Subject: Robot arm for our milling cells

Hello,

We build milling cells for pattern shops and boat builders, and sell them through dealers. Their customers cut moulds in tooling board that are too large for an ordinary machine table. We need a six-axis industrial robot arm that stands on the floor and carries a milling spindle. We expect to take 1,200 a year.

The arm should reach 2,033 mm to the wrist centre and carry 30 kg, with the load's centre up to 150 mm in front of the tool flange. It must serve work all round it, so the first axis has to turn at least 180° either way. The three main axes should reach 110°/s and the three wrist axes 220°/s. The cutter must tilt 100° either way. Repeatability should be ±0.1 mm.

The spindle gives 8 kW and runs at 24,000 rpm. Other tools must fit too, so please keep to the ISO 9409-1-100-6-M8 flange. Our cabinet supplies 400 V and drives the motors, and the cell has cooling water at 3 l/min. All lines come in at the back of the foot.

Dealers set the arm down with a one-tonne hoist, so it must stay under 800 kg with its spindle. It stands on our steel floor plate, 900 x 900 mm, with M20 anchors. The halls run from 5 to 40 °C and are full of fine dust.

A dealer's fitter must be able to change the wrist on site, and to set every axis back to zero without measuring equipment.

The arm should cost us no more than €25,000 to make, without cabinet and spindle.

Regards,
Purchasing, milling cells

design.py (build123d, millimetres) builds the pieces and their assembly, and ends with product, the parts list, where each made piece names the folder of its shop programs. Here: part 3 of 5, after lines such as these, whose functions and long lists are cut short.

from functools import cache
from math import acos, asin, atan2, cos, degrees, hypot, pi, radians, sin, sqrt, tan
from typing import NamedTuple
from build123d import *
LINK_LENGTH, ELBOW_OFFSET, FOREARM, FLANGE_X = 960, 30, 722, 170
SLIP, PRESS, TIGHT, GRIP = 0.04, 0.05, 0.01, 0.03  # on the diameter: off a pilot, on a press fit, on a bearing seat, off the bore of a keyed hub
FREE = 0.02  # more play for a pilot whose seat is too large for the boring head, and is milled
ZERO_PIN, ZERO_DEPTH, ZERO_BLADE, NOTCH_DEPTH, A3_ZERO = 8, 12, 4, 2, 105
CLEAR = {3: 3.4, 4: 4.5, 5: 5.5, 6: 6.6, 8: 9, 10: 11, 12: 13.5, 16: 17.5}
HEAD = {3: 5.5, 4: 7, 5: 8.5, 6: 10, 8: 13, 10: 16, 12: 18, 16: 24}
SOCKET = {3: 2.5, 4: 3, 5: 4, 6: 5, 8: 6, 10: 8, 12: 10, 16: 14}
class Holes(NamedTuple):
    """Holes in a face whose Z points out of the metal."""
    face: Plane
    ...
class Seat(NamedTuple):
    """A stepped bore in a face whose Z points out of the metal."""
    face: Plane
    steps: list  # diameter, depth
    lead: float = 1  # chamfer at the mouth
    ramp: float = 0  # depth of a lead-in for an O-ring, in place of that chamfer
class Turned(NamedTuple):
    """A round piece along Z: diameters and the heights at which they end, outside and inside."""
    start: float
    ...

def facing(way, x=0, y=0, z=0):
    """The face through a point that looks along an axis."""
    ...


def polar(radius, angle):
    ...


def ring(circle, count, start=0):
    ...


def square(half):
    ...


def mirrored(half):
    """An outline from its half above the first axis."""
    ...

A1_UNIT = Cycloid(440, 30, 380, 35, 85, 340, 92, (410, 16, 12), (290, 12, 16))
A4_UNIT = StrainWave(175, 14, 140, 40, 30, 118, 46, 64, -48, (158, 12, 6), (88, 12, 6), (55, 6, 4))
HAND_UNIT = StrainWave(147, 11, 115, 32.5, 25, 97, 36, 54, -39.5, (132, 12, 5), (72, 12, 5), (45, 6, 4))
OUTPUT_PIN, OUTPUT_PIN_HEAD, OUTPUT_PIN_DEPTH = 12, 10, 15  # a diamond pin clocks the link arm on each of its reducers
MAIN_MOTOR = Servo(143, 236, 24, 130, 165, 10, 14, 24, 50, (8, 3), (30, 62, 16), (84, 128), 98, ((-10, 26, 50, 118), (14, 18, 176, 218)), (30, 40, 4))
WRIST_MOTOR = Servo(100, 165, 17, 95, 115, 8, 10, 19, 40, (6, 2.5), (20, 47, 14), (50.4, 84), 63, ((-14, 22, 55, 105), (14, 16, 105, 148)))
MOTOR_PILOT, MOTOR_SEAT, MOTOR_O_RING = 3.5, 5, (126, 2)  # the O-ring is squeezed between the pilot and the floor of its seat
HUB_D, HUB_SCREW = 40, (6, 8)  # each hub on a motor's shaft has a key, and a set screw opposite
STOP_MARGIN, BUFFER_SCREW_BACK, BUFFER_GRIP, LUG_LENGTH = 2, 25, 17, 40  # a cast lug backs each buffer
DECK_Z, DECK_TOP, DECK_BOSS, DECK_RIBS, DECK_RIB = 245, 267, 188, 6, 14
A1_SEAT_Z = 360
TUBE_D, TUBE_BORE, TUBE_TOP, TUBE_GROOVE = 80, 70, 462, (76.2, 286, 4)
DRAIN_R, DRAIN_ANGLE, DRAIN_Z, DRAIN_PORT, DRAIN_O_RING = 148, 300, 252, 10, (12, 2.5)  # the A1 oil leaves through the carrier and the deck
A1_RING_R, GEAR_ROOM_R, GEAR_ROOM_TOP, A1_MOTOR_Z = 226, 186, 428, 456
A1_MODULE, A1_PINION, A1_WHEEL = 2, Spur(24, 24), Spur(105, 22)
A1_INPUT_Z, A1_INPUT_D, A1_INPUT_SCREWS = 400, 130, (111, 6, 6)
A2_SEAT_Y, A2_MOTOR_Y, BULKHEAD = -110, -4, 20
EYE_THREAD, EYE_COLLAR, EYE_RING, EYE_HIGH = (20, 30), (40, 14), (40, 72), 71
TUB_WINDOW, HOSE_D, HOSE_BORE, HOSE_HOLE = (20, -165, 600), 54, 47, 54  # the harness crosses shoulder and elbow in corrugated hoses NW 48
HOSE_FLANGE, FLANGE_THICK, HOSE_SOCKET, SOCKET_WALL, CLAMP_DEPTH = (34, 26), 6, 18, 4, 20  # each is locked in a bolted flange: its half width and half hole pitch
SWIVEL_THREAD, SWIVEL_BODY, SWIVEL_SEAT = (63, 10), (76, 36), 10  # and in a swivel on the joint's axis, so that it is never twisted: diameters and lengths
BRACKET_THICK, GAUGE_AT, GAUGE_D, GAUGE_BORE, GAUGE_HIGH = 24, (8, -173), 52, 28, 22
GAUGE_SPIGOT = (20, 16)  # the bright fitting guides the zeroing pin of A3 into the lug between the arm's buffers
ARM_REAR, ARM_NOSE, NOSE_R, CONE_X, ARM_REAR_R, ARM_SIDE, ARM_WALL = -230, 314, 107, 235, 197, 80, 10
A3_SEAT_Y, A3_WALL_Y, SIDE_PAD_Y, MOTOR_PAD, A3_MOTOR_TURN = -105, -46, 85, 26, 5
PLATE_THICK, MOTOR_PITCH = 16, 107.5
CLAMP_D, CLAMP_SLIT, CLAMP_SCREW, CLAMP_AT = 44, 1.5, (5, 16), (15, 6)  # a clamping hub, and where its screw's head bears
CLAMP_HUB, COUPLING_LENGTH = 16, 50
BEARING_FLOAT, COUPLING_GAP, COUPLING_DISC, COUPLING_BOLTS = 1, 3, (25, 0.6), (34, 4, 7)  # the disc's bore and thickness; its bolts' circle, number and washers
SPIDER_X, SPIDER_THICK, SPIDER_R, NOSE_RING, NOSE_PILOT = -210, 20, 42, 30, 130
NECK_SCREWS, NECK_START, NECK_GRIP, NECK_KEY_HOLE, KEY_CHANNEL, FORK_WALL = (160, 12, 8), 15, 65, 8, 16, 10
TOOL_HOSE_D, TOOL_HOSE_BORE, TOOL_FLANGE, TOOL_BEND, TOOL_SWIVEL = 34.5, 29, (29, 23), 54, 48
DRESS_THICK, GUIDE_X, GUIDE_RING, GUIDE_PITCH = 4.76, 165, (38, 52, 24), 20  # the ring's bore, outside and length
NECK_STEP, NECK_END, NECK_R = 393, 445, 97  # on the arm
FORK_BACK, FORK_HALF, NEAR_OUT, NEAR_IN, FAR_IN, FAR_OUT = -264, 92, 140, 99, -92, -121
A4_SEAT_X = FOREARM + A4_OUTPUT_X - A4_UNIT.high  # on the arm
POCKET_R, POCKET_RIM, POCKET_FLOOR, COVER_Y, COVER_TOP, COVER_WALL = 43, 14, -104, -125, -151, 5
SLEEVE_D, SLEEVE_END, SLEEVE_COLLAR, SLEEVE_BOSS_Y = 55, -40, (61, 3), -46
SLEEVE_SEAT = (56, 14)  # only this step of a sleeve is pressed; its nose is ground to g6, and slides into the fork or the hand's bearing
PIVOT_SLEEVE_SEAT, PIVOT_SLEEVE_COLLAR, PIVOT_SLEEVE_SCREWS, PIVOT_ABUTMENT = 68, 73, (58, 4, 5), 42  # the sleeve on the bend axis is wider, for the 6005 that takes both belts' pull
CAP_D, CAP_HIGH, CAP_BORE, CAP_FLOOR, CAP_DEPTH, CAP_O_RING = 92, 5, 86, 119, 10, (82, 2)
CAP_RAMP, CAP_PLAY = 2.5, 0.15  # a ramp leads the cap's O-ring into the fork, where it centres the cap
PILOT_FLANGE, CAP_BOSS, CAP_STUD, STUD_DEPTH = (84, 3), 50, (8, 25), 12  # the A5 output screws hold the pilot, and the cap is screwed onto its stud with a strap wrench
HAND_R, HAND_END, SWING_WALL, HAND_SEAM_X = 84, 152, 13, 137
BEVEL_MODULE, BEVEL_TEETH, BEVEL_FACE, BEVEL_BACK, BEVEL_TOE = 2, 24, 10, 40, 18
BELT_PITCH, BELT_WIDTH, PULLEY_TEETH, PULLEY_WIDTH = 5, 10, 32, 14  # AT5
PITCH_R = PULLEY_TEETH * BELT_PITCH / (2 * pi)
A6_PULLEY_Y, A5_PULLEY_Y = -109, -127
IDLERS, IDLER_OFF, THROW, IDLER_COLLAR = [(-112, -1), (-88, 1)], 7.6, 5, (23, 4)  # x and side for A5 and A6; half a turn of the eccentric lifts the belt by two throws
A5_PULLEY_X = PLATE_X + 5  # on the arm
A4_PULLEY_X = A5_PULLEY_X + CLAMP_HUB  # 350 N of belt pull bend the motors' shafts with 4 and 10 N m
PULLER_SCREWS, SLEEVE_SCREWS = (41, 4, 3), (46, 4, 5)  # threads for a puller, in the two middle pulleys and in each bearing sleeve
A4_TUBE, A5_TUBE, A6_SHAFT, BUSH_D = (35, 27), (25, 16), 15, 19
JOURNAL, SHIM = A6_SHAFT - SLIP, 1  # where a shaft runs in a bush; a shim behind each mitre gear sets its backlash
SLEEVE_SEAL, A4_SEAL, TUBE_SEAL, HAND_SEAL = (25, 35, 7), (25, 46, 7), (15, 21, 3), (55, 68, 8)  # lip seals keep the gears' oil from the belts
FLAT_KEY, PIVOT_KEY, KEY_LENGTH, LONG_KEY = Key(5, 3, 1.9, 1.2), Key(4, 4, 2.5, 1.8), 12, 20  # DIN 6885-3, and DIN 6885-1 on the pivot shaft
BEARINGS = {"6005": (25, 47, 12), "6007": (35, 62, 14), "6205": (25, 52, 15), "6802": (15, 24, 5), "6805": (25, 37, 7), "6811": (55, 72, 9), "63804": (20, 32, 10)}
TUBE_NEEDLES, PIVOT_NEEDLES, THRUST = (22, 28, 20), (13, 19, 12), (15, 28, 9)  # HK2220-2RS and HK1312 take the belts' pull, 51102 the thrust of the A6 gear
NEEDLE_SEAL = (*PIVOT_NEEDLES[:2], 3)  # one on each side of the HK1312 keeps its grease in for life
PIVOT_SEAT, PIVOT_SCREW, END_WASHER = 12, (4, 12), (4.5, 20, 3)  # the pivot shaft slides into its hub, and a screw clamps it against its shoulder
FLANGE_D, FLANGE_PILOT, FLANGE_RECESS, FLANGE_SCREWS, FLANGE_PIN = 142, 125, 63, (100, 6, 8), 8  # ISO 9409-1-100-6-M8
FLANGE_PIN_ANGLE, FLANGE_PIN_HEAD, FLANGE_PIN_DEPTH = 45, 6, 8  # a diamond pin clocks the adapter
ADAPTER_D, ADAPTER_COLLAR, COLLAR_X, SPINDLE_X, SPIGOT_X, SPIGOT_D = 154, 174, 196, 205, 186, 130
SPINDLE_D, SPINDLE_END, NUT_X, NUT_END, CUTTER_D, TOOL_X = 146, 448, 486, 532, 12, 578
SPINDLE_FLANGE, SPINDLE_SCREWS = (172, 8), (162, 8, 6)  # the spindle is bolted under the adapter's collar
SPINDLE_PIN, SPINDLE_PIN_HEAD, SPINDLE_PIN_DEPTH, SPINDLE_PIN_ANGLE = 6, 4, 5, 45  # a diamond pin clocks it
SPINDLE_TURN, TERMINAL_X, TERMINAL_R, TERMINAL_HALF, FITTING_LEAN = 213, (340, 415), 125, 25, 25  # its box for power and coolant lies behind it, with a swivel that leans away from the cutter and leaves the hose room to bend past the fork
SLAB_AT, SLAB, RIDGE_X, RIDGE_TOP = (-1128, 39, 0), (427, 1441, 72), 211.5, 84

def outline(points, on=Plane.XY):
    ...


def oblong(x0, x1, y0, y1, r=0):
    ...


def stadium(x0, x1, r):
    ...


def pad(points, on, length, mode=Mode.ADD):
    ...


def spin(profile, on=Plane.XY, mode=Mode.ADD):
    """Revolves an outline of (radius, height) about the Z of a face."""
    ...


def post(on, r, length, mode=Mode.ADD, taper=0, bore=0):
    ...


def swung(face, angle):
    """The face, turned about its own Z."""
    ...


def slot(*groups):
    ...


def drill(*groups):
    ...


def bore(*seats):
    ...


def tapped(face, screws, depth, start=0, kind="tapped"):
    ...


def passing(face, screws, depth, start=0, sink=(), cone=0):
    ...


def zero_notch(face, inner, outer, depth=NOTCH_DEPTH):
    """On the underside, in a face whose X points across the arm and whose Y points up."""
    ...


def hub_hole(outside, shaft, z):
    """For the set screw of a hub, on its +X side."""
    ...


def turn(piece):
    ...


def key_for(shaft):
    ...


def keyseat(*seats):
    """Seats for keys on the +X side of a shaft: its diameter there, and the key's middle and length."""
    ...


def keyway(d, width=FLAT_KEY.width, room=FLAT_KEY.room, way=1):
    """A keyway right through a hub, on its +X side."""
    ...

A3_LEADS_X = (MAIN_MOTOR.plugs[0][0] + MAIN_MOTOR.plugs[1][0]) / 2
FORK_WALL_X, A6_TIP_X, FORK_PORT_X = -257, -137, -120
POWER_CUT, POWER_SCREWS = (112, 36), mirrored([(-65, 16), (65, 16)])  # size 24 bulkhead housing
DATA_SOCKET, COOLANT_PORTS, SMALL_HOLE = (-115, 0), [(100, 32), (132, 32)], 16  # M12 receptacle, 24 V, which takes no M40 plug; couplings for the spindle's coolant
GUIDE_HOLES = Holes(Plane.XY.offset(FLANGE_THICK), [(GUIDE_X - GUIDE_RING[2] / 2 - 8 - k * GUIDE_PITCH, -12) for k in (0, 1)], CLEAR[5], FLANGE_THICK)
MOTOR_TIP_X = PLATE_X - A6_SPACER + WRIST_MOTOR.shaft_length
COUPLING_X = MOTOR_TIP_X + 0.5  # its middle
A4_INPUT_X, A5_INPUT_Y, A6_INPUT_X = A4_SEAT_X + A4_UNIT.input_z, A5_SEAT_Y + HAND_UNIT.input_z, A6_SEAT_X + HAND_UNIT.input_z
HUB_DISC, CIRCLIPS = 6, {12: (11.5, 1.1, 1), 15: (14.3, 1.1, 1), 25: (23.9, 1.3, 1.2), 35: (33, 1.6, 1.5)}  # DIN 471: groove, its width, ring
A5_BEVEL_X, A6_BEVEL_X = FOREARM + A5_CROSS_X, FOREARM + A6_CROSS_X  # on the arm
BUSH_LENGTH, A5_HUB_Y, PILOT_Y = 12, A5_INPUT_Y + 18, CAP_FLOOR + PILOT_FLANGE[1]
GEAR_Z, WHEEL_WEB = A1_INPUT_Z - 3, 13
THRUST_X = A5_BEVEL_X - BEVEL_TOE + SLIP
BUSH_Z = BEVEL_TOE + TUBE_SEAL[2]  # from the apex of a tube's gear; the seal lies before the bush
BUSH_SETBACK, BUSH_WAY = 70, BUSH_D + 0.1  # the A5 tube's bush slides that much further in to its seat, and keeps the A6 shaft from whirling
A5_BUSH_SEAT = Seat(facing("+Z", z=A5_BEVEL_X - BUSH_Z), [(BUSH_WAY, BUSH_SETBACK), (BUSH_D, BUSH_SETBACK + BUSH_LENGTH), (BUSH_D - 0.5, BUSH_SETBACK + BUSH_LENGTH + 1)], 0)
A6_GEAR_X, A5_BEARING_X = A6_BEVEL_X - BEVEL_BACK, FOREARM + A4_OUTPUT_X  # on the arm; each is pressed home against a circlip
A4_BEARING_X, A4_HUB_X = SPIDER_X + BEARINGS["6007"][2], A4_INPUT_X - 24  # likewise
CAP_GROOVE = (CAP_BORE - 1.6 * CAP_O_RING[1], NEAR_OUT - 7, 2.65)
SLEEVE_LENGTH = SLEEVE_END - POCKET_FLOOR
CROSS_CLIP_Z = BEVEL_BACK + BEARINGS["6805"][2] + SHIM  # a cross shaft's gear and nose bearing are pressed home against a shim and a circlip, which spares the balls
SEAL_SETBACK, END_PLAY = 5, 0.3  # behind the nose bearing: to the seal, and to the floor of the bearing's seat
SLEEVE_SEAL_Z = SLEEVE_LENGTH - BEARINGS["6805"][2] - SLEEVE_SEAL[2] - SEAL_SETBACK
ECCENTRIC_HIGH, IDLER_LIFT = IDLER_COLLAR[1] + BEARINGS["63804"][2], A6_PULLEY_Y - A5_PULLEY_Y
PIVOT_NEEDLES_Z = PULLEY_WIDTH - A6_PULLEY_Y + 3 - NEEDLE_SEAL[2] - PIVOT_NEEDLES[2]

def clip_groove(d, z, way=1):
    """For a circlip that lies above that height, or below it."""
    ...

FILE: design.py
def cross_shaft(pulley_y, hollow=False):
    """A hollow one is bored for a seal and a bush under its gear, and for a needle bearing and its seals under its pulley."""
    end = PULLEY_WIDTH - pulley_y
    inside = [(TUBE_SEAL[1], BUSH_Z), (BUSH_D, BUSH_Z + BUSH_LENGTH), (BUSH_D - 1, PIVOT_NEEDLES_Z - NEEDLE_SEAL[2]), (PIVOT_NEEDLES[1] - 2 * TIGHT, end + 3)]
    return Turned(BEVEL_TOE, [(A5_TUBE[0] + TIGHT, -POCKET_FLOOR), (29, -pulley_y), (A5_TUBE[0], end + 3)], inside * hollow, 0.4,
                  clip_groove(A5_TUBE[0], CROSS_CLIP_Z) + clip_groove(A5_TUBE[0], end))


def sleeve_steps(collar, seat, bearing, *relief):
    """A bearing slides into its mouth, which closes a little in the fork, and the retainer holds it there. A seal and a second bearing are pressed into its nose."""
    return Turned(0, [(collar, SLEEVE_COLLAR[1]), (seat + 2 * TIGHT, SLEEVE_SEAT[1]), (SLEEVE_D - SLIP / 2, SLEEVE_LENGTH)],
                  [(bearing[1] + SLIP / 2, bearing[2]), *relief, (SLEEVE_SEAL[1] - 2, SLEEVE_SEAL_Z), (SLEEVE_SEAL[1], SLEEVE_LENGTH - BEARINGS["6805"][2] - END_PLAY), (BEARINGS["6805"][1] - TIGHT, SLEEVE_LENGTH)])


TURNED = {
    "cable tube": Turned(DECK_Z, [(TUBE_D + 2 * PRESS, TUBE_TOP)], [(TUBE_BORE, TUBE_TOP)], 1, [TUBE_GROOVE]),
    "A1 wheel": Turned(GEAR_Z + 1, [(A1_MODULE * (A1_WHEEL.teeth + 2), GEAR_Z + 1 + A1_WHEEL.width)], [(A1_INPUT_D, A1_INPUT_Z), (A1_UNIT.bore, A1_INPUT_Z + WHEEL_WEB), (180, GEAR_Z + 1 + A1_WHEEL.width)], 0.3),
    "A1 pinion": Turned(GEAR_Z, [(A1_MODULE * (A1_PINION.teeth + 2), GEAR_Z + A1_PINION.width), (HUB_D, A1_MOTOR_Z - 6)], [(MAIN_MOTOR.shaft, A1_MOTOR_Z - 6)], 0.3),
    "eccentric": Turned(0, [IDLER_COLLAR, (BEARINGS["63804"][0] + TIGHT, ECCENTRIC_HIGH)], [], 0.3),
    "idler spacer": Turned(0, [(12, IDLER_LIFT)], [], 0.3),
    "thrust spacer": Turned(THRUST_X + THRUST[2], [(22, A6_GEAR_X - CIRCLIPS[A6_SHAFT][2])], [(A6_SHAFT + SLIP, A6_GEAR_X - CIRCLIPS[A6_SHAFT][2])], 0.3),
    "gauge": Turned(-GAUGE_SPIGOT[1], [(GAUGE_SPIGOT[0] + PRESS, 0), (GAUGE_D, GAUGE_HIGH)], [(ZERO_PIN, 6), (GAUGE_BORE, GAUGE_HIGH)], 3),
    "wrist neck": Turned(ARM_NOSE - 5, [(NOSE_PILOT - SLIP - FREE, ARM_NOSE), (2 * NOSE_R, NECK_STEP), (2 * NECK_R, NECK_END)],
                         [(110, A4_SEAT_X - A4_UNIT.depth - 2), (A4_UNIT.body + FREE / 2, A4_SEAT_X), (A4_UNIT.flange + 2, NECK_END)], 1.5),
    "A4 input hub": Turned(A4_HUB_X, [(46, A4_INPUT_X - HUB_DISC), (68, A4_INPUT_X), (A4_UNIT.bore - SLIP, A4_INPUT_X + 6)], [(A4_TUBE[0] - GRIP, A4_INPUT_X + 6)]),
    "A4 tube": Turned(A4_PULLEY_X, [(A4_TUBE[0] + TIGHT, A4_INPUT_X + 2)], [(TUBE_NEEDLES[1] - 2 * TIGHT, A4_PULLEY_X + TUBE_NEEDLES[2]), (A4_TUBE[1], A4_INPUT_X + 2)],
                      0.5, clip_groove(A4_TUBE[0], A4_BEARING_X) + clip_groove(A4_TUBE[0], A4_HUB_X, -1)),
    "A5 tube": Turned(A5_PULLEY_X, [(TUBE_NEEDLES[0], A4_PULLEY_X + TUBE_NEEDLES[2] + 2), (A5_TUBE[0] + TIGHT, A5_BEVEL_X - BEVEL_TOE)],
                      [(A5_TUBE[1], A5_BEVEL_X - BUSH_Z - 3), (BUSH_WAY, A5_BEVEL_X - BUSH_Z), (TUBE_SEAL[1], A5_BEVEL_X - BEVEL_TOE)], 0.4, clip_groove(A5_TUBE[0], A5_BEARING_X, -1)),
    "A6 shaft": Turned(MOTOR_TIP_X + 1, [(JOURNAL, A6_GEAR_X - 0.5), (A6_SHAFT + TIGHT, FOREARM + A6_TIP_X + BEARINGS["6802"][2])], [], 0.5, clip_groove(A6_SHAFT, A6_GEAR_X, -1)),
    "bearing sleeve": sleeve_steps(SLEEVE_COLLAR[0], SLEEVE_SEAT[0], BEARINGS["6805"]),
    "pivot sleeve": sleeve_steps(PIVOT_SLEEVE_COLLAR, PIVOT_SLEEVE_SEAT, BEARINGS["6005"], (PIVOT_ABUTMENT, BEARINGS["6005"][2] + 1)),
    "A5 cross shaft": cross_shaft(A5_PULLEY_Y),
    "A6 cross shaft": cross_shaft(A6_PULLEY_Y, True),
    "pivot shaft": Turned(1 - A5_HUB_Y, [(PIVOT_SEAT - SLIP / 2, HUB_DISC - A5_INPUT_Y), (JOURNAL, PIVOT_NEEDLES_Z - NEEDLE_SEAL[2] - 2), (PIVOT_NEEDLES[0], -A5_PULLEY_Y),
                                         (PIVOT_SEAT, PULLEY_WIDTH - A5_PULLEY_Y + 3)], [], 0.3, clip_groove(PIVOT_SEAT, PULLEY_WIDTH - A5_PULLEY_Y)),
    "A5 input hub": Turned(A5_INPUT_Y - HUB_DISC, [(60, A5_INPUT_Y), (HAND_UNIT.bore - SLIP, A5_HUB_Y)], [(PIVOT_SEAT, A5_HUB_Y)], 0.3),
    "A6 input shaft": Turned(BEVEL_TOE, [(A5_TUBE[0] + TIGHT, BEVEL_BACK), (30, A6_INPUT_X - HUB_DISC), (60, A6_INPUT_X), (HAND_UNIT.bore - SLIP, A6_INPUT_X + 6)]),
    "A5 pilot": Turned(NEAR_IN - 7, [(HAND_UNIT.bore - SLIP / 2, CAP_FLOOR), (PILOT_FLANGE[0], PILOT_Y)]),  # centres the A5 unit in the fork while its screws are tightened
    "pivot cap": Turned(PILOT_Y + 1, [(CAP_BOSS, NEAR_OUT - CAP_DEPTH), (CAP_BORE - CAP_PLAY, NEAR_OUT), (CAP_D, NEAR_OUT + CAP_HIGH)], [], 1, [CAP_GROOVE]),
    "tool flange": Turned(HAND_END - 3, [(FLANGE_D, FLANGE_X - 6), (FLANGE_PILOT - SLIP - FREE, FLANGE_X)], [(HAND_UNIT.output, HAND_END), (0, FLANGE_X - 6), (FLANGE_RECESS, FLANGE_X)]),
    "spindle adapter": Turned(FLANGE_X - 4, [(ADAPTER_D, COLLAR_X), (ADAPTER_COLLAR, SPINDLE_X)], [(FLANGE_PILOT, FLANGE_X), (FLANGE_RECESS, SPIGOT_X), (SPIGOT_D, SPINDLE_X)], 2)}
at_z = lambda z: Plane.XY.offset(z)
FLANGE_PIN_AT = polar(FLANGE_SCREWS[0] / 2, FLANGE_PIN_ANGLE)
SPINDLE_SEAT, SPINDLE_PIN_AT = swung(at_z(SPINDLE_X), SPINDLE_TURN), polar(SPINDLE_SCREWS[0] / 2, SPINDLE_PIN_ANGLE)
TURNED_SLOTS = {"wrist neck": [zero_notch(at_z(NECK_END), A4_UNIT.flange / 2 - 2, NECK_R + 3, NOTCH_DEPTH + 1)],
                "tool flange": [zero_notch(at_z(FLANGE_X - 6), FLANGE_D / 2 - 1, FLANGE_D / 2 + 3, FLANGE_X - 6 - TURNED["tool flange"].start)]}
HUB_HOLES = {"A1 pinion": hub_hole(HUB_D, MAIN_MOTOR.shaft, A1_MOTOR_Z - 20),
             "A2 input gear": hub_hole(HUB_D, MAIN_MOTOR.shaft, A2_SEAT_Y - A2_MOTOR_Y + 25), "A3 input gear": hub_hole(HUB_D, MAIN_MOTOR.shaft, A3_SEAT_Y - SIDE_PAD_Y + 25)}
TURNED_HOLES = {
    "A1 pinion": [HUB_HOLES["A1 pinion"]],
    "bearing sleeve": [tapped(facing("-Z"), SLEEVE_SCREWS, 10, 45)],
    "pivot sleeve": [tapped(facing("-Z"), PIVOT_SLEEVE_SCREWS, 8, 45)],
    "pivot shaft": [Holes(face, [(0, 0)], PIVOT_SCREW[0], 11, "tapped")  # for its screw, and for the tool that draws the pulley on
                    for face in (facing("-Z", z=TURNED["pivot shaft"].start), at_z(TURNED["pivot shaft"].outside[-1][1]))],
    "eccentric": [Holes(at_z(ECCENTRIC_HIGH), [(THROW, 0)], CLEAR[5], ECCENTRIC_HIGH), Holes(at_z(ECCENTRIC_HIGH), [(-THROW, 0)], 4, ECCENTRIC_HIGH)],  # for its screw, and for the pin that turns it
    "A5 pilot": [Holes(at_z(PILOT_Y), [(0, 0)], CAP_STUD[0], STUD_DEPTH + 2, "tapped"), passing(at_z(PILOT_Y), HAND_UNIT.output_screws, PILOT_FLANGE[1])],
    "pivot cap": [Holes(facing("-Z", z=TURNED["pivot cap"].start), [(0, 0)], CAP_STUD[0], STUD_DEPTH + 2, "tapped")],
    "idler spacer": [Holes(at_z(IDLER_LIFT), [(0, 0)], CLEAR[5], IDLER_LIFT)],
    "A1 wheel": [passing(at_z(A1_INPUT_Z + WHEEL_WEB), A1_INPUT_SCREWS, WHEEL_WEB)],
    "wrist neck": [tapped(at_z(A4_SEAT_X), A4_UNIT.case_screws, 14), passing(at_z(A4_SEAT_X), NECK_SCREWS, A4_SEAT_X - ARM_NOSE, NECK_START, sink=(14, A4_SEAT_X - ARM_NOSE - NECK_GRIP))],
    "A4 input hub": [passing(facing("-Z", z=A4_INPUT_X - HUB_DISC), A4_UNIT.input_screws, HUB_DISC)],
    "A5 input hub": [passing(facing("-Z", z=A5_INPUT_Y - HUB_DISC), HAND_UNIT.input_screws, HUB_DISC, cone=9)],
    "A6 input shaft": [passing(facing("-Z", z=A6_INPUT_X - HUB_DISC), HAND_UNIT.input_screws, HUB_DISC, cone=9)],
    "tool flange": [passing(at_z(FLANGE_X), HAND_UNIT.output_screws, FLANGE_X - HAND_END, sink=(10, 11)), tapped(at_z(FLANGE_X), FLANGE_SCREWS, 12, 15),
                    Holes(at_z(FLANGE_X), [FLANGE_PIN_AT], FLANGE_PIN, FLANGE_PIN_DEPTH, "reamed")],
    "spindle adapter": [passing(at_z(SPIGOT_X), FLANGE_SCREWS, SPIGOT_X - FLANGE_X, 15, sink=(14, 9)),
                        Holes(at_z(SPIGOT_X), [FLANGE_PIN_AT], FLANGE_PIN_HEAD, SPIGOT_X - FLANGE_X, "reamed through"),
                        tapped(SPINDLE_SEAT, SPINDLE_SCREWS, SPINDLE_X - COLLAR_X, 22.5, "tapped through"), Holes(SPINDLE_SEAT, [SPINDLE_PIN_AT], SPINDLE_PIN, SPINDLE_PIN_DEPTH, "reamed")]}
IN_PULLEY, IN_BEVEL = PULLEY_WIDTH / 2, (BEVEL_TOE + BEVEL_BACK) / 2
KEYSEATS = {  # shaft diameter, middle, length
    "A4 tube": [(A4_TUBE[0], A4_PULLEY_X + IN_PULLEY, KEY_LENGTH), (A4_TUBE[0], A4_INPUT_X - 10, KEY_LENGTH)],
    "A5 tube": [(TUBE_NEEDLES[0], A5_PULLEY_X + IN_PULLEY, KEY_LENGTH), (A5_TUBE[0], A5_BEVEL_X - IN_BEVEL, KEY_LENGTH)],
    "A6 shaft": [(JOURNAL, MOTOR_TIP_X + 3 + LONG_KEY / 2, LONG_KEY), (A6_SHAFT, A6_BEVEL_X - IN_BEVEL, KEY_LENGTH)],
    "A5 cross shaft": [(A5_TUBE[0], IN_BEVEL, KEY_LENGTH), (A5_TUBE[0], IN_PULLEY - A5_PULLEY_Y, KEY_LENGTH)],
    "A6 cross shaft": [(A5_TUBE[0], IN_BEVEL, KEY_LENGTH), (A5_TUBE[0], IN_PULLEY - A6_PULLEY_Y, KEY_LENGTH)],
    "pivot shaft": [(PIVOT_SEAT, 2.5 + LONG_KEY / 2 - A5_HUB_Y, LONG_KEY), (PIVOT_SEAT, IN_PULLEY - A5_PULLEY_Y, KEY_LENGTH)],
    "A6 input shaft": [(A5_TUBE[0], IN_BEVEL, KEY_LENGTH)]}
KEYWAYS = {  # bore, width, room over the bore, side
    "A1 pinion": (MAIN_MOTOR.shaft, MAIN_MOTOR.key[0], MAIN_MOTOR.key[1] + 0.3, -1),
    "A4 input hub": (A4_TUBE[0], FLAT_KEY.width, FLAT_KEY.room, 1),
    "A5 input hub": (PIVOT_SEAT, PIVOT_KEY.width, PIVOT_KEY.room, 1)}
BACKLASH = 0.12


def half_tooth(r, pitch_r, module):
    """Half the angle that an involute tooth of 20 degrees takes up at a radius."""
    base, involute = pitch_r * cos(radians(20)), lambda a: tan(a) - a
    return (pi * module / 2 - BACKLASH) / (2 * pitch_r) + involute(radians(20)) - involute(acos(min(base / r, 1)))


def cut_teeth(gear, z):
    """Tooth gaps of a spur gear that has a tooth on +X."""
    pitch_r = A1_MODULE * gear.teeth / 2
    root, tip = pitch_r - 1.25 * A1_MODULE, pitch_r + 1.1 * A1_MODULE
    low = max(pitch_r * cos(radians(20)), root + 0.6)
    flank = [(r, pi / gear.teeth - half_tooth(r, pitch_r, A1_MODULE)) for r in (low + (tip - low) * k / 4 for k in range(5))]
    left, right = [[Vector(r * cos(a), side * r * sin(a), z) for r, a in flank] for side in (1, -1)]
    floor = [Vector(root, side * (left[0].Y - 0.2), z) for side in (1, -1)]
    gap = Face(Wire([Edge.make_spline(left), Edge.make_line(left[-1], right[-1]), Edge.make_spline(right), *Wire.make_polygon([right[0], floor[1], floor[0], left[0]], close=False).edges()]))
    with PolarLocations(0, gear.teeth, 180 / gear.teeth):
        add(Solid.extrude(gap, (0, 0, gear.width)), mode=Mode.SUBTRACT)


def turned(name, gear=None):
    """A turned piece with its teeth, holes, notches, keyseats and keyway."""
    with BuildPart() as piece:
        turn(TURNED[name])
        if gear:
            cut_teeth(gear, TURNED[name].start)
        drill(*TURNED_HOLES.get(name, []))
        slot(*TURNED_SLOTS.get(name, []))
        keyseat(*KEYSEATS.get(name, []))
        if name in KEYWAYS:
            keyway(*KEYWAYS[name])
    return piece.part


def make_cable_tube():
    return turned("cable tube")


def make_a1_wheel():
    return turned("A1 wheel", A1_WHEEL)


def make_a1_pinion():
    return turned("A1 pinion", A1_PINION)


def make_eccentric():
    return turned("eccentric")


def make_idler_spacer():
    return turned("idler spacer")


def make_thrust_spacer():
    return turned("thrust spacer")


def make_gauge():
    return turned("gauge")


def make_wrist_neck():
    return turned("wrist neck")


def make_a4_input_hub():
    return turned("A4 input hub")


def make_a4_tube():
    return turned("A4 tube")


def make_a5_tube():
    with BuildPart() as tube:
        add(turned("A5 tube"))
        bore(A5_BUSH_SEAT)
    return tube.part


def make_a6_shaft():
    return turned("A6 shaft")


def make_bearing_sleeve():
    return turned("bearing sleeve")


def make_pivot_sleeve():
    return turned("pivot sleeve")


def make_a5_cross_shaft():
    return turned("A5 cross shaft")


def make_a6_cross_shaft():
    return turned("A6 cross shaft")


def make_pivot_shaft():
    return turned("pivot shaft")


def make_a5_input_hub():
    return turned("A5 input hub")


def make_a6_input_shaft():
    return turned("A6 input shaft")


def make_a5_pilot():
    return turned("A5 pilot")


def make_pivot_cap():
    return turned("pivot cap")


def make_tool_flange():
    return turned("tool flange")


def make_spindle_adapter():
    return turned("spindle adapter")


# ================================================================ bought: servomotors
PLAY = 0.05  # between the fixed and the turning parts of a bought unit
MOTOR_COVER, AIR_GAP = 42, 0.6


def motor_bays(m):
    """Heights of the front bearing, the stator, the brake, the rear bearing and the resolver; radius of the room."""
    rear = m.length - MOTOR_COVER - m.bearing[2]
    return (2, 2 + m.bearing[2]), (m.bearing[2] + 8, rear - 0.16 * m.length), (rear - 0.16 * m.length + 2, rear - 2), (rear, rear + m.bearing[2]), (m.length - 30, m.length - 12), m.stator[1] / 2


def motor_section(m):
    a, b = m.square / 2, m.square / 2 - m.notch
    return mirrored([(a, b, 1.5), (b, b, 3), (b, a, 1.5), (-b, a, 1.5), (-b, b, 3), (-a, b, 1.5)])


def motor_plug(m, x, d, mouth, elbow):
    """An angled receptacle with its plug, which faces the flange."""
    pad(oblong(x - d / 2, x + d / 2, -elbow - d / 2, -elbow + d / 2, 3), facing("+Y", y=m.square / 2), m.plug_y - m.square / 2 + d / 2)
    spin([(0, mouth), (0.36 * d, mouth), (0.44 * d, mouth + 6), (0.44 * d, mouth + 20), (0.48 * d, mouth + 20), (0.48 * d, mouth + 30), (0.42 * d, mouth + 30), (0.42 * d, elbow), (0, elbow)], facing("+Z", x, m.plug_y))


@cache
def make_motor_case(m):
    front, stator, brake, rear, resolver, room = motor_bays(m)
    with BuildPart() as case:
        pad(oblong(-m.square / 2, m.square / 2, -m.square / 2, m.square / 2, 4), Plane.XY, m.flange)
        pad(motor_section(m), Plane.XY, m.length - MOTOR_COVER)
        post(Plane.XY, m.pilot / 2 - SLIP / 2, -MOTOR_PILOT)
        motor_plug(m, *m.plugs[0])
        seat, mouth = m.bearing[1] / 2, m.seal[1] / 2 if m.seal else m.bearing[0] / 2 + 1
        spin([(0, -4), (mouth, -4), (mouth, 1), (seat - 3, 1), (seat - 3, front[0]), (seat, front[0]), (seat, front[1]), (room, front[1]), (room, rear[0]), (seat, rear[0]), (seat, rear[1]), (0, rear[1])], mode=Mode.SUBTRACT)
        drill(passing(at_z(m.flange), (m.screw_circle, 4, m.screw), m.flange, 45))
    return case.part


@cache
def make_motor_cover(m):
    front, stator, brake, rear, resolver, room = motor_bays(m)
    with BuildPart() as cover:
        pad(motor_section(m), at_z(rear[1]), MOTOR_COVER)
        post(at_z(m.length), 0.09 * m.square, 0.07 * m.square)
        motor_plug(m, *m.plugs[1])
        post(at_z(rear[1]), m.bearing[1] / 2 - 3, MOTOR_COVER - 8, Mode.SUBTRACT)
    return cover.part


@cache
def make_motor_rotor(m):
    front, stator, brake, rear, resolver, room = motor_bays(m)
    seat = m.bearing[0] / 2 - PLAY
    with BuildPart() as rotor:
        turn(Turned(-m.shaft_length, [(m.shaft, -3), (2 * seat, front[1] + PLAY), (2 * seat + 6, stator[0] + 12), (m.stator[0] - 2 * AIR_GAP, stator[1] - 12), (2 * seat + 6, rear[0] - PLAY), (2 * seat, resolver[1])], [], 0.4))
        pad(stadium(m.key[0] / 2 + 2 - m.shaft_length, -10 - m.key[0] / 2, m.key[0] / 2), Plane((0, 0, 0), (0, 0, 1), (-1, 0, 0)), m.shaft / 2 + m.key[1])
    return rotor.part


@cache
def make_ring(inner, outer, low, high):
    """A brake, resolver, bush or ring of a bearing."""
    with BuildPart() as piece:
        post(at_z(low), outer / 2, high - low, bore=inner / 2)
    return piece.part


def make_motor_stator(m):
    (hole, room), (low, high) = [d / 2 for d in m.stator], motor_bays(m)[1]
    with BuildPart() as stator:  # laminations between the two winding heads
        spin([(hole, low + 12), (hole + 2.5, low + 12), (hole + 2.5, low, 3), (room - 3, low, 3), (room - 3, low + 12), (room, low + 12),
              (room, high - 12), (room - 3, high - 12), (room - 3, high, 3), (hole + 2.5, high, 3), (hole + 2.5, high - 12), (hole, high - 12)])
    return stator.part


def make_motor_brake(m):
    return make_ring(m.bearing[0] + 6.4, 2 * motor_bays(m)[5], *motor_bays(m)[2])


def make_motor_resolver(m):
    return make_ring(m.bearing[0] + 0.5, m.bearing[1] - 6, *motor_bays(m)[4])


def make_motor_seal(m):
    return make_shaft_seal(m.seal[0] - 2 * PLAY, *m.seal[1:])


def motor_bearings(place, m):
    return [place * Pos(0, 0, motor_bays(m)[k][0]) * make_ring(*m.bearing[:2], 0, m.bearing[2]) for k in (0, 3)]


# ================================================================ bought: reducers
MAIN_BEARING, OUTPUT_PLATE, WAVE_TAP, WAVE_LAND = (16, 18), 26, 6.6, 10  # section of a main bearing
CORD, O_RING_Z = 3, -10


def cycloid_levels(u):
    """Where the two main bearings begin, and the height of each of the two discs between them."""
    low, high = 6 - u.depth, u.high - OUTPUT_PLATE - MAIN_BEARING[1]
    return low, high, (high - low - MAIN_BEARING[1] - 3) / 2


def cycloid_posts(u):
    return ring((u.output + max(u.bore, 0.4 * u.output) + 16) / 2, 6), 0.06 * u.output


def make_cycloid_case(u, hollow=False):
    inside = [(A1_INPUT_D + PLAY, cycloid_levels(u)[0] - PLAY)] * hollow + [(u.output + 1, u.high - 10)]
    with BuildPart() as case:
        turn(Turned(-u.depth, [(u.body - SLIP, 0), (u.flange, u.thick), (u.body, u.high - 10)], inside, 1, [(u.body - 1.6 * CORD, O_RING_Z - 2, 4)]))
        drill(passing(at_z(u.thick), u.case_screws, u.thick))
    return case.part

def make_cycloid_carrier(u, hollow=False):
    low, high, disc = cycloid_levels(u)
    seat = u.output / 2 - MAIN_BEARING[0] - PLAY
    with BuildPart() as carrier:
        post(at_z(low), seat, MAIN_BEARING[1])
        turn(Turned(high, [(2 * seat, u.high - OUTPUT_PLATE + PLAY), (u.output - SLIP, u.high)], [], 0.8))
        spots, r = cycloid_posts(u)
        for spot in spots:
            post(facing("+Z", *spot, low + MAIN_BEARING[1]), r, high - low - MAIN_BEARING[1])
        post(at_z(low), (A1_INPUT_D + 2 * PLAY if hollow else u.bore) / 2, high - low + 10, Mode.SUBTRACT)
        if hollow:
            post(at_z(low), TUBE_D / 2 + 0.5, u.high - low, Mode.SUBTRACT)
            drill(Holes(at_z(u.high), [polar(DRAIN_R, -DRAIN_ANGLE)], DRAIN_PORT, u.high - high))
        else:
            drill(Holes(at_z(u.high), [(u.output_screws[0] / 2, 0)], OUTPUT_PIN_HEAD + TIGHT, OUTPUT_PIN_DEPTH + 1, "blind"))
        drill(tapped(at_z(u.high), u.output_screws, OUTPUT_PLATE - 2, 15, "blind"))
    return carrier.part


def cycloid_discs(place, u, hollow=False):
    low, high, disc = cycloid_levels(u)
    spots, r = cycloid_posts(u)
    with BuildPart() as plate:  # without the lobes of its rim
        post(Plane.XY, u.output / 2 - 1, disc, bore=(A1_INPUT_D + 6 if hollow else u.bore) / 2 + 2)
        drill(Holes(at_z(disc), spots, 2 * r + 3, disc))
    return [place * Pos(way, 0, low + MAIN_BEARING[1] + 1 + k * (disc + 1)) * plate.part for k, way in enumerate((1, -1))]


def cycloid_bearings(place, u):
    return [place * Pos(0, 0, z) * make_ring(u.output - 2 * MAIN_BEARING[0], u.output + 1, 0, MAIN_BEARING[1]) for z in cycloid_levels(u)[:2]]


def make_input_gear(u, motor_z, set_screw):
    """The reducer's input gear, bored and keyed for the motor whose flange lies at that height."""
    socket = motor_z + MAIN_MOTOR.shaft_length
    with BuildPart() as gear:
        turn(Turned(motor_z + 6, [(HUB_D, socket + 4), (u.bore - 2, 22 - u.depth)], [(MAIN_MOTOR.shaft, socket), (0, 22 - u.depth)]))
        drill(set_screw)
        pad(oblong(-MAIN_MOTOR.shaft / 2 - MAIN_MOTOR.key[1] - 0.3, 0, -MAIN_MOTOR.key[0] / 2, MAIN_MOTOR.key[0] / 2), at_z(motor_z), MAIN_MOTOR.shaft_length, Mode.SUBTRACT)
    return gear.part


def make_a1_input():
    low, high, disc = cycloid_levels(A1_UNIT)
    journal, end = A1_INPUT_D - SLIP, high + 10 - PLAY
    with BuildPart() as shaft:
        turn(Turned(A1_SEAT_Z - A1_INPUT_Z, [(journal, low + MAIN_BEARING[1] + PLAY), (A1_INPUT_D + 6, high - PLAY), (journal, end)], [(A1_UNIT.bore, end)]))
        drill(tapped(facing("-Z", z=A1_SEAT_Z - A1_INPUT_Z), A1_INPUT_SCREWS, 14, 0, "blind"))
    return shaft.part


def make_o_ring(inner, cord=CORD):
    with BuildPart() as seal:
        Torus((inner + cord) / 2, cord / 2)
    return seal.part


def o_ring_bore(u):
    return round(u.body - 1.6 * CORD)


@cache
def make_wave_housing(u, key_holes=False):
    with BuildPart() as case:
        turn(Turned(-u.depth, [(u.body - SLIP, 0), (u.flange, u.thick), (u.body, u.high - 5)], [(u.bore + 8 + 2 * PLAY, 2), (u.output + PLAY, u.high - 5)], 0.8))
        drill(passing(at_z(u.thick), u.case_screws, u.thick))
        if key_holes:
            drill(Holes(at_z(u.thick), ring(*NECK_SCREWS[:2], NECK_START), NECK_KEY_HOLE, u.thick))
    return case.part


@cache
def make_wave_output(u, start=0):
    with BuildPart() as disc:
        turn(Turned(2 + PLAY, [(u.output - SLIP, u.high)], [(u.bore + 8 + 2 * PLAY, u.high - WAVE_LAND), (u.bore, u.high)]))
        drill(tapped(at_z(u.high), u.output_screws, 2 * u.output_screws[2], start, "blind"))
    return disc.part


@cache
def make_wave_input(u):
    with BuildPart() as shaft:
        turn(Turned(u.input_z, [(u.input_end, -u.depth - PLAY), (u.bore + 8, u.high - WAVE_LAND - PLAY)], [(u.bore, u.high - WAVE_LAND - PLAY)], 0.3))
        drill(tapped(facing("-Z", z=u.input_z), u.input_screws, WAVE_TAP, 0, "blind"))
    return shaft.part


# ================================================================ bought: gears, pulleys, belts and small parts
@cache
def make_mitre_gear(shaft):
    """Straight mitre gear; its cone's apex is the origin. The teeth stand a quarter pitch off the keyway, so that two mesh as drawn."""
    cone, c = BEVEL_MODULE * BEVEL_TEETH / sqrt(2), sqrt(0.5)
    toe, root = 1 - BEVEL_FACE / cone, 1.25 * BEVEL_MODULE

    def section(size):
        heights = [BEVEL_MODULE * k for k in (-1.45, -1, -0.5, 0, 0.5, 1)]
        flanks = [[Vector(c * (cone + h), side * (cone + h) * half_tooth(cone + h, cone, BEVEL_MODULE), c * (cone - h)) * size for h in heights] for side in (1, -1)]
        return Wire.make_polygon(flanks[0] + flanks[1][::-1])

    heel = (c * (cone - root), c * (cone + root))
    with BuildPart() as gear:
        hub, back = (18, BEVEL_BACK - SHIM) if shaft > A6_SHAFT else (14, BEVEL_BACK)
        spin([((shaft - GRIP) / 2, BEVEL_TOE + 0.3), (heel[0] * toe, heel[1] * toe), heel, (heel[0] - 2, heel[1] + 2), (hub, heel[1] + 2), (hub, back), ((shaft - GRIP) / 2, back)])
        with PolarLocations(0, BEVEL_TEETH, 90 / BEVEL_TEETH):
            add(Solid.make_loft([section(toe + 0.004), section(0.996)], ruled=True))
        keyway(shaft)
    return gear.part


def pulley_teeth(hole, flanged, centres=0):
    """Each belt has a flanged pulley that guides it, and a plain one, that far away, onto which it is slid."""
    tip = PITCH_R - 0.61
    post(Plane.XY, tip, PULLEY_WIDTH, bore=hole / 2)
    with PolarLocations(0, PULLEY_TEETH, degrees(centres % BELT_PITCH / PITCH_R)):
        add(Solid.extrude(outline(mirrored([(tip + 0.1, 2), (tip - 1.25, 1.35)])), (0, 0, PULLEY_WIDTH)), mode=Mode.SUBTRACT)
    for z in (0, PULLEY_WIDTH - 1.5) * flanged:
        post(at_z(z), PITCH_R + 2.5, 1.5, bore=hole / 2)


@cache
def make_pulley(shaft, flanged=True, puller=False):
    with BuildPart() as pulley:
        pulley_teeth(shaft - GRIP, flanged)
        keyway(shaft, key_for(shaft).width, key_for(shaft).room)
        if puller:
            drill(tapped(at_z(PULLEY_WIDTH), PULLER_SCREWS, PULLEY_WIDTH, 45, "tapped through"))
    return pulley.part


PULLEY_CLAMP = facing("+Y", *CLAMP_AT, -CLAMP_HUB / 2)  # where each clamping screw bears
COUPLING_CLAMPS = [facing("+Y", way * CLAMP_AT[0], CLAMP_AT[1], COUPLING_X - way * (COUPLING_LENGTH / 4 + 2)) for way in (1, -1)]


def clamp_jaws(seat, end):
    """Slits a hub from its end to as far beyond the screw, and half across there; and drills it for the screw that draws it shut."""
    root, way = 2 * seat.origin.Z - end, seat.origin.X / CLAMP_AT[0]
    pad(oblong(*sorted((0, way * CLAMP_D)), -CLAMP_SLIT / 2, CLAMP_SLIT / 2), at_z(root), end - root, Mode.SUBTRACT)
    pad(oblong(*sorted((way, way * CLAMP_D)), -CLAMP_D, CLAMP_D), at_z(root), CLAMP_SLIT if end > root else -CLAMP_SLIT, Mode.SUBTRACT)
    post(seat, HEAD[CLAMP_SCREW[0]] / 2 + 0.75, CLAMP_D, Mode.SUBTRACT)
    drill(Holes(seat, [(0, 0)], CLAMP_SCREW[0], CLAMP_D, sink=(CLEAR[CLAMP_SCREW[0]], CLAMP_AT[1])))


@cache
def make_motor_pulley():
    with BuildPart() as pulley:
        pulley_teeth(WRIST_MOTOR.shaft, True, MOTOR_PITCH)
        post(Plane.XY, CLAMP_D / 2, -CLAMP_HUB, bore=WRIST_MOTOR.shaft / 2)
        clamp_jaws(PULLEY_CLAMP, -CLAMP_HUB)
        keyway(WRIST_MOTOR.shaft, WRIST_MOTOR.key[0], WRIST_MOTOR.key[1] + 0.3, -1)
    return pulley.part


@cache
def make_belt(centres):
    """Round two equal pulleys, at the origin and that far along X."""
    def spot(s, h):
        turns, s = divmod(s, centres + pi * PITCH_R)
        x, y = (s - centres / 2, PITCH_R + h) if s < centres else (centres / 2 + (PITCH_R + h) * sin((s - centres) / PITCH_R), (PITCH_R + h) * cos((s - centres) / PITCH_R))
        return (centres / 2 - x, -y) if turns % 2 else (centres / 2 + x, y)

    teeth = [spot(k * BELT_PITCH + u, h) for k in range(round(2 * centres / BELT_PITCH) + PULLEY_TEETH) for u, h in ((-1.85, -0.58), (-1.25, -1.8), (1.25, -1.8), (1.85, -0.58))]
    with BuildPart() as belt:
        pad(stadium(0, centres, PITCH_R + 0.9), at_z((PULLEY_WIDTH - BELT_WIDTH) / 2), BELT_WIDTH)
        pad(teeth, Plane.XY, PULLEY_WIDTH, Mode.SUBTRACT)
    return belt.part


def make_inner_ring(name):
    d, outside, width = BEARINGS[name]
    return make_ring(d, d + 0.32 * (outside - d), 0, width)


def make_outer_ring(name):
    d, outside, width = BEARINGS[name]
    return make_ring(d + 0.32 * (outside - d) + 0.2, outside, 0, width)


@cache
def make_key(size, length):
    with BuildPart() as key:
        pad(stadium((size.width - length) / 2, (length - size.width) / 2, size.width / 2), Plane((0, 0, 0), (0, 0, 1), (1, 0, 0)), size.high)
    return key.part


@cache
def make_circlip(d):
    groove, width, thick = CIRCLIPS[d]
    with BuildPart() as clip:
        post(Plane.XY, groove / 2 + 0.09 * d + 1, thick, bore=groove / 2)
        pad(oblong(-d, 0, -1, 1), Plane.XY, thick, Mode.SUBTRACT)
    return clip.part


def make_coupling():
    """Each half is clamped on its shaft and holds 20 N m by friction, twice the motor's peak; the keys only back it up.

    A pack of steel discs, bolted to each half in turn, carries the shaft's end."""
    start, end = COUPLING_X - COUPLING_LENGTH / 2, COUPLING_X + COUPLING_LENGTH / 2
    with BuildPart() as coupling:
        turn(Turned(start, [(CLAMP_D, end)], [(WRIST_MOTOR.shaft, COUPLING_X), (JOURNAL, end)]))
        post(at_z(COUPLING_X - COUPLING_GAP / 2), CLAMP_D, COUPLING_GAP, Mode.SUBTRACT)
        post(at_z(COUPLING_X - COUPLING_DISC[1] / 2), CLAMP_D / 2, COUPLING_DISC[1], bore=COUPLING_DISC[0] / 2)
        for k, spot in enumerate(ring(*COUPLING_BOLTS[:2], 45)):
            post(facing("+Z", *spot, COUPLING_X), COUPLING_BOLTS[2] / 2, (-1) ** k * COUPLING_GAP / 2)
        for seat, z in zip(COUPLING_CLAMPS, (start, end)):
            clamp_jaws(seat, z)
        pad(oblong(-WRIST_MOTOR.shaft / 2 - WRIST_MOTOR.key[1] - 0.3, 0, -WRIST_MOTOR.key[0] / 2, WRIST_MOTOR.key[0] / 2), at_z(start), MOTOR_TIP_X - start, Mode.SUBTRACT)
        pad(oblong(0, A6_SHAFT / 2 + FLAT_KEY.room, -FLAT_KEY.width / 2, FLAT_KEY.width / 2), at_z(MOTOR_TIP_X), end - MOTOR_TIP_X, Mode.SUBTRACT)
    return coupling.part


@cache
def make_shaft_seal(d, outside, width):
    """Its open side, which faces the oil, looks up."""
    wall = (outside - d) / 10
    with BuildPart() as seal:
        spin([(d / 2, 0.6 * width), (d / 2 + 0.75 * wall, 0), (outside / 2, 0), (outside / 2, width), (outside / 2 - wall, width), (outside / 2 - wall, 0.25 * width),
              (d / 2 + 1.5 * wall, 0.25 * width), (d / 2 + wall, 0.8 * width), (d / 2, 0.8 * width)])
    return seal.part


def make_needle_bearing(d, outside, width):
    """The cup comes oversize, and closes to its size in the bore."""
    with BuildPart() as cup:
        turn(Turned(0, [(outside + PRESS, width)], [(d + 2 * TIGHT, width)], 0.4))
    return cup.part


@cache
def make_buffer_block(buffer):
    """Without the moulded-in steel bush that its screw clamps"""
    with BuildPart() as block:
        pad(oblong(-buffer.length / 2, buffer.length / 2, -buffer.width / 2, buffer.width / 2, 3), Plane.XY, buffer.high)
        drill(Holes(at_z(buffer.high), [(buffer.length / 2 - BUFFER_SCREW_BACK, 0)], CLEAR[8], buffer.high, sink=(15, buffer.high - BUFFER_GRIP)))
    return block.part


@cache
def make_eye_bolt():
    (d, length), (collar, high), (inner, outer) = EYE_THREAD, EYE_COLLAR, EYE_RING
    with BuildPart() as bolt:
        spin([(0, -length), (d / 2 - 1.5, -length), (d / 2, 1.5 - length), (d / 2, 0), (collar / 2, 0), (collar / 2, 0.45 * high), (4.5, high), (0, high)])
        with Locations(facing("-Y", z=EYE_HIGH - outer / 2).location):
            Torus((inner + outer) / 4, (outer - inner) / 4)
    return bolt.part


@cache
def make_shoulder_screw(d, length, thread, thread_length):
    top = length + 0.7 * d
    with BuildPart() as screw:
        turn(Turned(-thread_length, [(thread, 0), (d - SLIP, length), (1.5 * d, top)]))
        pad(ring(d / 2 / cos(radians(30)), 6), at_z(top), -0.4 * d, Mode.SUBTRACT)
    return screw.part


SQUEEZE, CORED_SQUEEZE, NIP = 0.8, 2, 0.3  # of a rubber piece in a machined hole and in a cored one; of a cable in the rubber
MAIN_LEAD, WRIST_LEAD, RESOLVER_LEAD, SPINDLE_LEAD, COOLANT_HOSE, EARTH_LEAD = 13, 9, 7, 16, 8, 4
RING_OF_LEADS = (("A3 power", MAIN_LEAD, 0), ("A4 resolver", RESOLVER_LEAD, 41), ("A4 power", WRIST_LEAD, 74), ("A6 resolver", RESOLVER_LEAD, 107), ("A6 power", WRIST_LEAD, 140),
                 ("A5 resolver", RESOLVER_LEAD, 173), ("A5 power", WRIST_LEAD, 206), ("coolant in", COOLANT_HOSE, 240), ("coolant out", COOLANT_HOSE, 272),
                 ("A3 resolver", RESOLVER_LEAD, 303), ("link earth", EARTH_LEAD, 326))  # diameter, angle
LINK_BUNDLE = {"spindle": (SPINDLE_LEAD, (0, 0)), **{name: (d, polar(16, angle)) for name, d, angle in RING_OF_LEADS}}  # diameter, place
ARM_BUNDLE = {name: line for name, line in LINK_BUNDLE.items() if name != "link earth"}
COLUMN_LEADS = {name: (d, polar(21.5 + d / 2, angle)) for name, d, angle in (("A2 power", MAIN_LEAD, 155), ("A2 resolver", RESOLVER_LEAD, 180), ("A1 power", MAIN_LEAD, 205), ("A1 resolver", RESOLVER_LEAD, 230))}
BUNDLE = {name: (d, (u + 5, v)) for name, (d, (u, v)) in {**LINK_BUNDLE, **COLUMN_LEADS}.items()}
WRIST_BUNDLE = {name: (d, spot) for (name, d, angle), spot in zip(RING_OF_LEADS[1:7], ring(21, 6))}
TOOL_BUNDLE = {"spindle": (SPINDLE_LEAD, (-4.5, 0)), "coolant in": (COOLANT_HOSE, (7.5, 4.5)), "coolant out": (COOLANT_HOSE, (7.5, -4.5))}
A3_BUNDLE = {name: (BUNDLE[name][0], (plug[0] - A3_LEADS_X, 0)) for name, plug in zip(("A3 power", "A3 resolver"), MAIN_MOTOR.plugs)}
GROMMET_DEPTH, GROMMET_HEAD = 10, 2


@cache
def make_plug(hole, depth=6):
    with BuildPart() as plug:
        turn(Turned(-depth, [(hole + SQUEEZE, 0)], [(hole - 4, -1.5), (0, 0)], 0.3))
    return plug.part


@cache
def make_lead_grommet(hole, inner, depth=GROMMET_DEPTH, squeeze=SQUEEZE):
    with BuildPart() as grommet:
        turn(Turned(-depth, [(hole + squeeze, 0), (hole + squeeze + 3, GROMMET_HEAD)], [(inner, GROMMET_HEAD)], 0.5))
    return grommet.part


def make_cable_clamp(hole, bundle, depth=GROMMET_DEPTH, squeeze=SQUEEZE, way=1):
    """A split rubber plug that grips each cable of a bundle; they run up through it, or down."""
    with BuildPart() as clamp:
        add(make_lead_grommet(hole, 0, depth, squeeze))
        for d, (u, v) in bundle.values():
            drill(Holes(at_z(GROMMET_HEAD), [(u, way * v)], d - NIP, depth + GROMMET_HEAD))
    return clamp.part


def hose_flange(half, pitch):
    pad(oblong(-half, half, -half, half, 6), Plane.XY, FLANGE_THICK)
    drill(Holes(at_z(FLANGE_THICK), square(pitch), CLEAR[5], FLANGE_THICK))


@cache
def make_hose_flange():
    """It traps the cable clamp under it. Without the clip that locks into the hose's ribs"""
    with BuildPart() as flange:
        hose_flange(*HOSE_FLANGE)
        post(at_z(FLANGE_THICK), HOSE_D / 2 + SOCKET_WALL, HOSE_SOCKET, bore=HOSE_D / 2)
        bore(Seat(facing("-Z"), [(HOSE_HOLE + 4, GROMMET_HEAD), (HOSE_BORE, FLANGE_THICK)], 0))
    return flange.part


@cache
def make_swivel_ring(hose, hole):
    """The turning part of a swivel; the hose ends on z = 0. Without the clip that locks into its ribs"""
    with BuildPart() as collar:
        turn(Turned(-3, [(hose + 2 * SOCKET_WALL, HOSE_SOCKET)], [(hole, 0), (hose, HOSE_SOCKET)]))
    return collar.part


def swivel_race(hose, seat):
    """The room in which the ring of a swivel turns."""
    post(seat.offset(-3 - PLAY), hose / 2 + SOCKET_WALL + PLAY, HOSE_SOCKET + 3 + 2 * PLAY, Mode.SUBTRACT)


@cache
def make_swivel_body():
    with BuildPart() as body:
        turn(Turned(-SWIVEL_THREAD[1], [(SWIVEL_THREAD[0], 0), SWIVEL_BODY], [(HOSE_D + 2, SWIVEL_BODY[1])], 1))
        swivel_race(HOSE_D, at_z(SWIVEL_SEAT))
    return body.part


def make_hose_elbow():
    """Without the clip that locks into the hose's ribs"""
    mouth, bend = facing("+X", TOOL_BEND, 0, TOOL_BEND), Axis((TOOL_BEND, 0, 0), (0, 1, 0))
    with BuildPart() as elbow:
        hose_flange(*TOOL_FLANGE)
        revolve(outline(stadium(0, 0, TOOL_HOSE_D / 2 + 0.5)), bend, 90)
        spin([(TOOL_HOSE_BORE / 2 + 1, -3), (TOOL_HOSE_D / 2 + SOCKET_WALL, -3), (TOOL_HOSE_D / 2 + SOCKET_WALL, HOSE_SOCKET), (TOOL_HOSE_D / 2, HOSE_SOCKET), (TOOL_HOSE_D / 2, 0), (TOOL_HOSE_BORE / 2 + 1, 0)], mouth)
        revolve(outline(stadium(0, 0, TOOL_HOSE_BORE / 2)), bend, 90, mode=Mode.SUBTRACT)
    return elbow.part


def make_guide_ring():
    hole, outside, length = GUIDE_RING
    back = facing("+X", GUIDE_X - length / 2, 0, TOOL_BEND)
    with BuildPart() as guide:
        pad(oblong(GUIDE_HOLES.spots[-1][0] - 8, GUIDE_X + length / 2, -20, 20, 4), Plane.XY, FLANGE_THICK)
        pad(oblong(-12, 12, -TOOL_BEND, -hole / 2 - 2), back.offset(3), length - 6)
        spin([(hole / 2, 0, 3), (outside / 2, 0), (outside / 2, length), (hole / 2, length, 3)], back)
        drill(GUIDE_HOLES)
    return guide.part


def make_power_connector():
    with BuildPart() as housing:
        pad(oblong(-70, 70, -22, 22, 4), Plane.XY, 4)
        pad(oblong(-60, 60, -21, 21, 5), Plane.XY, 28)
        pad(oblong(-54, 54, -17, 17, 3), at_z(12), 16, Mode.SUBTRACT)
        pad(oblong(-52, 52, -17, 17, 3), Plane.XY, -18)
        drill(Holes(at_z(4), POWER_SCREWS, CLEAR[4], 4))
    return housing.part


PANEL_THREAD = 16  # length behind the collar


def make_receptacle(hole, coupling, length):
    with BuildPart() as body:
        turn(Turned(-PANEL_THREAD, [(hole, 0), (1.25 * hole, 4), (coupling, length)], [(0, 8), (coupling - 4, length)]))
    return body.part


@cache
def make_hose_coupling():
    with BuildPart() as body:
        turn(Turned(-PANEL_THREAD, [(SMALL_HOLE, 0), (1.25 * SMALL_HOLE, 4), (15, 24)], [(COOLANT_HOSE, -2), (COOLANT_HOSE - 2, 10), (COOLANT_HOSE, 24)]))
    return body.part


@cache
def make_nut(d, across, high):
    with BuildPart() as nut:
        pad(ring(across / cos(radians(30)), 6), Plane.XY, high)
        post(Plane.XY, d / 2, high, Mode.SUBTRACT)
    return nut.part


@cache
def make_screw(m, length, standard="ISO4762"):
    r, tip = m / 2, [(0, -length), (m / 2 - 0.1 * m, -length), (m / 2, 0.1 * m - length)]
    with BuildPart() as screw:
        if standard == "ISO4762":
            spin(tip + [(r, 0), (HEAD[m] / 2, 0), (HEAD[m] / 2, 0.9 * m), (0.45 * HEAD[m], m), (0, m)])
            top, key = m, SOCKET[m]
        elif standard == "ISO10642":
            spin(tip + [(r, -0.62 * m), (1.12 * m, 0), (0, 0)])
            top, key = 0, 0.625 * m
        else:
            spin(tip + [(r, 0), (0, 0)])
            top, key = 0, 0.5 * m
        pad(ring(key / cos(radians(30)), 6), at_z(top), -0.55 * m, Mode.SUBTRACT)
    return screw.part


@cache
def make_pin(d, length):
    with BuildPart() as pin:
        turn(Turned(0, [(d, length)], [], 0.1 * d))
    return pin.part


@cache
def make_diamond_pin(shank, head, depth):
    """Its shank is pressed into a blind hole, and the located piece covers its shoulder.
    The head bears only on two lands across X, so that its hole may lie nearer to the pilot or further from it."""
    land = head / 5
    with BuildPart() as pin:
        turn(Turned(0, [(shank + 2 * TIGHT, depth), (head - SLIP, 2 * depth)], [], 0.1 * head))
        for side in (-1, 1):
            relief = mirrored([(side * head / 3, 0), (side * land / 2, head / 2), (side * head, head / 2)])
            pad(relief, at_z(depth), depth, Mode.SUBTRACT)
    return pin.part


# ================================================================ bought: spindle, and the work
SPINDLE_SHAFT, SHANK_DEPTH = 48, 28
SPINDLE_HOLES = passing(at_z(SPINDLE_X + SPINDLE_FLANGE[1]), SPINDLE_SCREWS, SPINDLE_FLANGE[1], 22.5)
FITTING_RUN, FITTING_RISE = polar(2 * TERMINAL_HALF, FITTING_LEAN)
FITTING_FACE = Plane((TERMINAL_R - FITTING_RUN / 2, 0, TERMINAL_X[0] + FITTING_RISE / 2), (0, 1, 0), (FITTING_RISE, 0, -FITTING_RUN))
FITTING_SEAT = FITTING_FACE.offset(5)


def make_spindle_body():
    """Without the water jacket inside its shell"""
    r, spigot = SPINDLE_D / 2, SPIGOT_D / 2 - SLIP / 2
    with BuildPart() as body:
        spin([(0, SPIGOT_X + 0.5), (spigot, SPIGOT_X + 0.5), (spigot, SPINDLE_X), (r, SPINDLE_X), (r, SPINDLE_END, 9),
              (SPINDLE_SHAFT / 2 + PLAY, SPINDLE_END), (SPINDLE_SHAFT / 2 + PLAY, SPINDLE_END - 40), (36, SPINDLE_END - 40), (36, SPINDLE_X + 40),
              (SPINDLE_SHAFT / 2 + PLAY, SPINDLE_X + 40), (SPINDLE_SHAFT / 2 + PLAY, SPINDLE_X + 10), (0, SPINDLE_X + 10)])
        post(at_z(SPINDLE_X), SPINDLE_FLANGE[0] / 2, SPINDLE_FLANGE[1], bore=spigot)
        drill(SPINDLE_HOLES, Holes(SPINDLE_HOLES.face, [SPINDLE_PIN_AT], SPINDLE_PIN_HEAD + TIGHT, SPINDLE_FLANGE[1]))
        pad([(r - 8, TERMINAL_X[0]), (TERMINAL_R - FITTING_RUN, TERMINAL_X[0]), (TERMINAL_R, TERMINAL_X[0] + FITTING_RISE), (TERMINAL_R, TERMINAL_X[1], 4), (r - 8, TERMINAL_X[1])],
            facing("-Y", y=TERMINAL_HALF), 2 * TERMINAL_HALF)
        post(FITTING_FACE, TOOL_SWIVEL / 2, HOSE_SOCKET + 8, bore=TOOL_HOSE_D / 2 + 1)
        swivel_race(TOOL_HOSE_D, FITTING_SEAT)
    return body.part


def make_spindle_rotor():
    with BuildPart() as rotor:
        turn(Turned(SPINDLE_X + 11, [(SPINDLE_SHAFT, SPINDLE_X + 40 + PLAY), (70, SPINDLE_END - 40 - PLAY), (SPINDLE_SHAFT, NUT_X), (66, NUT_X + 11), (57, NUT_END - 5), (50, NUT_END)],
                    [(0, NUT_END - SHANK_DEPTH), (CUTTER_D, NUT_END)], 2))
    return rotor.part


def make_cutter():
    with BuildPart() as cutter:
        spin([(0, NUT_END - SHANK_DEPTH), (CUTTER_D / 2, NUT_END - SHANK_DEPTH), (CUTTER_D / 2, TOOL_X, CUTTER_D / 2 - 0.5), (0, TOOL_X)])
    return cutter.part


def make_slab():
    """The work: a block of tooling board with a mould cavity partly cut. X across, Y along."""
    width, length, high = SLAB
    middle, along = RIDGE_X, lambda y: facing("-Y", y=y)
    with BuildPart() as slab:
        pad([(0, 0), (width, 0), (width, high), (338, high), (305, 97), (234, 77), (198, 77), (120, 98), (92, high), (0, high)], along(0), -length)
        pad([(90, 120), (90, high), (122, 38, 20), (302, 38, 20), (338, high), (338, 120)], along(165), -(length - 270), Mode.SUBTRACT)
        pad([(middle - 22, 30), (middle - 9, RIDGE_TOP), (middle + 9, RIDGE_TOP), (middle + 22, 30)], along(190), -(length - 280))
        for y0, y1 in ((300, 480), (645, 815), (1020, 1190)):
            for x in (middle - 64, middle + 20):
                extrude(outline(oblong(x - 8, x + 52, y0 - 8, y1 + 8, 18), at_z(34)), amount=34, dir=(0, 0, 1), taper=14)
        for k, y in enumerate((900, 1085, 1265)):  # terraces that the finishing pass has not yet reached
            for x0, x1 in ((0, 92), (338, width)):
                pad(oblong(x0, x1, y, length), at_z(high), 8 * (k + 1))
        for k in range(4):
            for side in (-1, 1):
                pad(oblong(*sorted((middle + side * (34 + 20 * k), middle + side * (54 + 20 * k))), length - 105, length), at_z(high), 14 + 8 * k)
                pad(oblong(*sorted((middle + side * (86 + 10 * k), middle + side * 128)), 900, length - 100), at_z(36), 10 + 10 * k)
    return slab.part
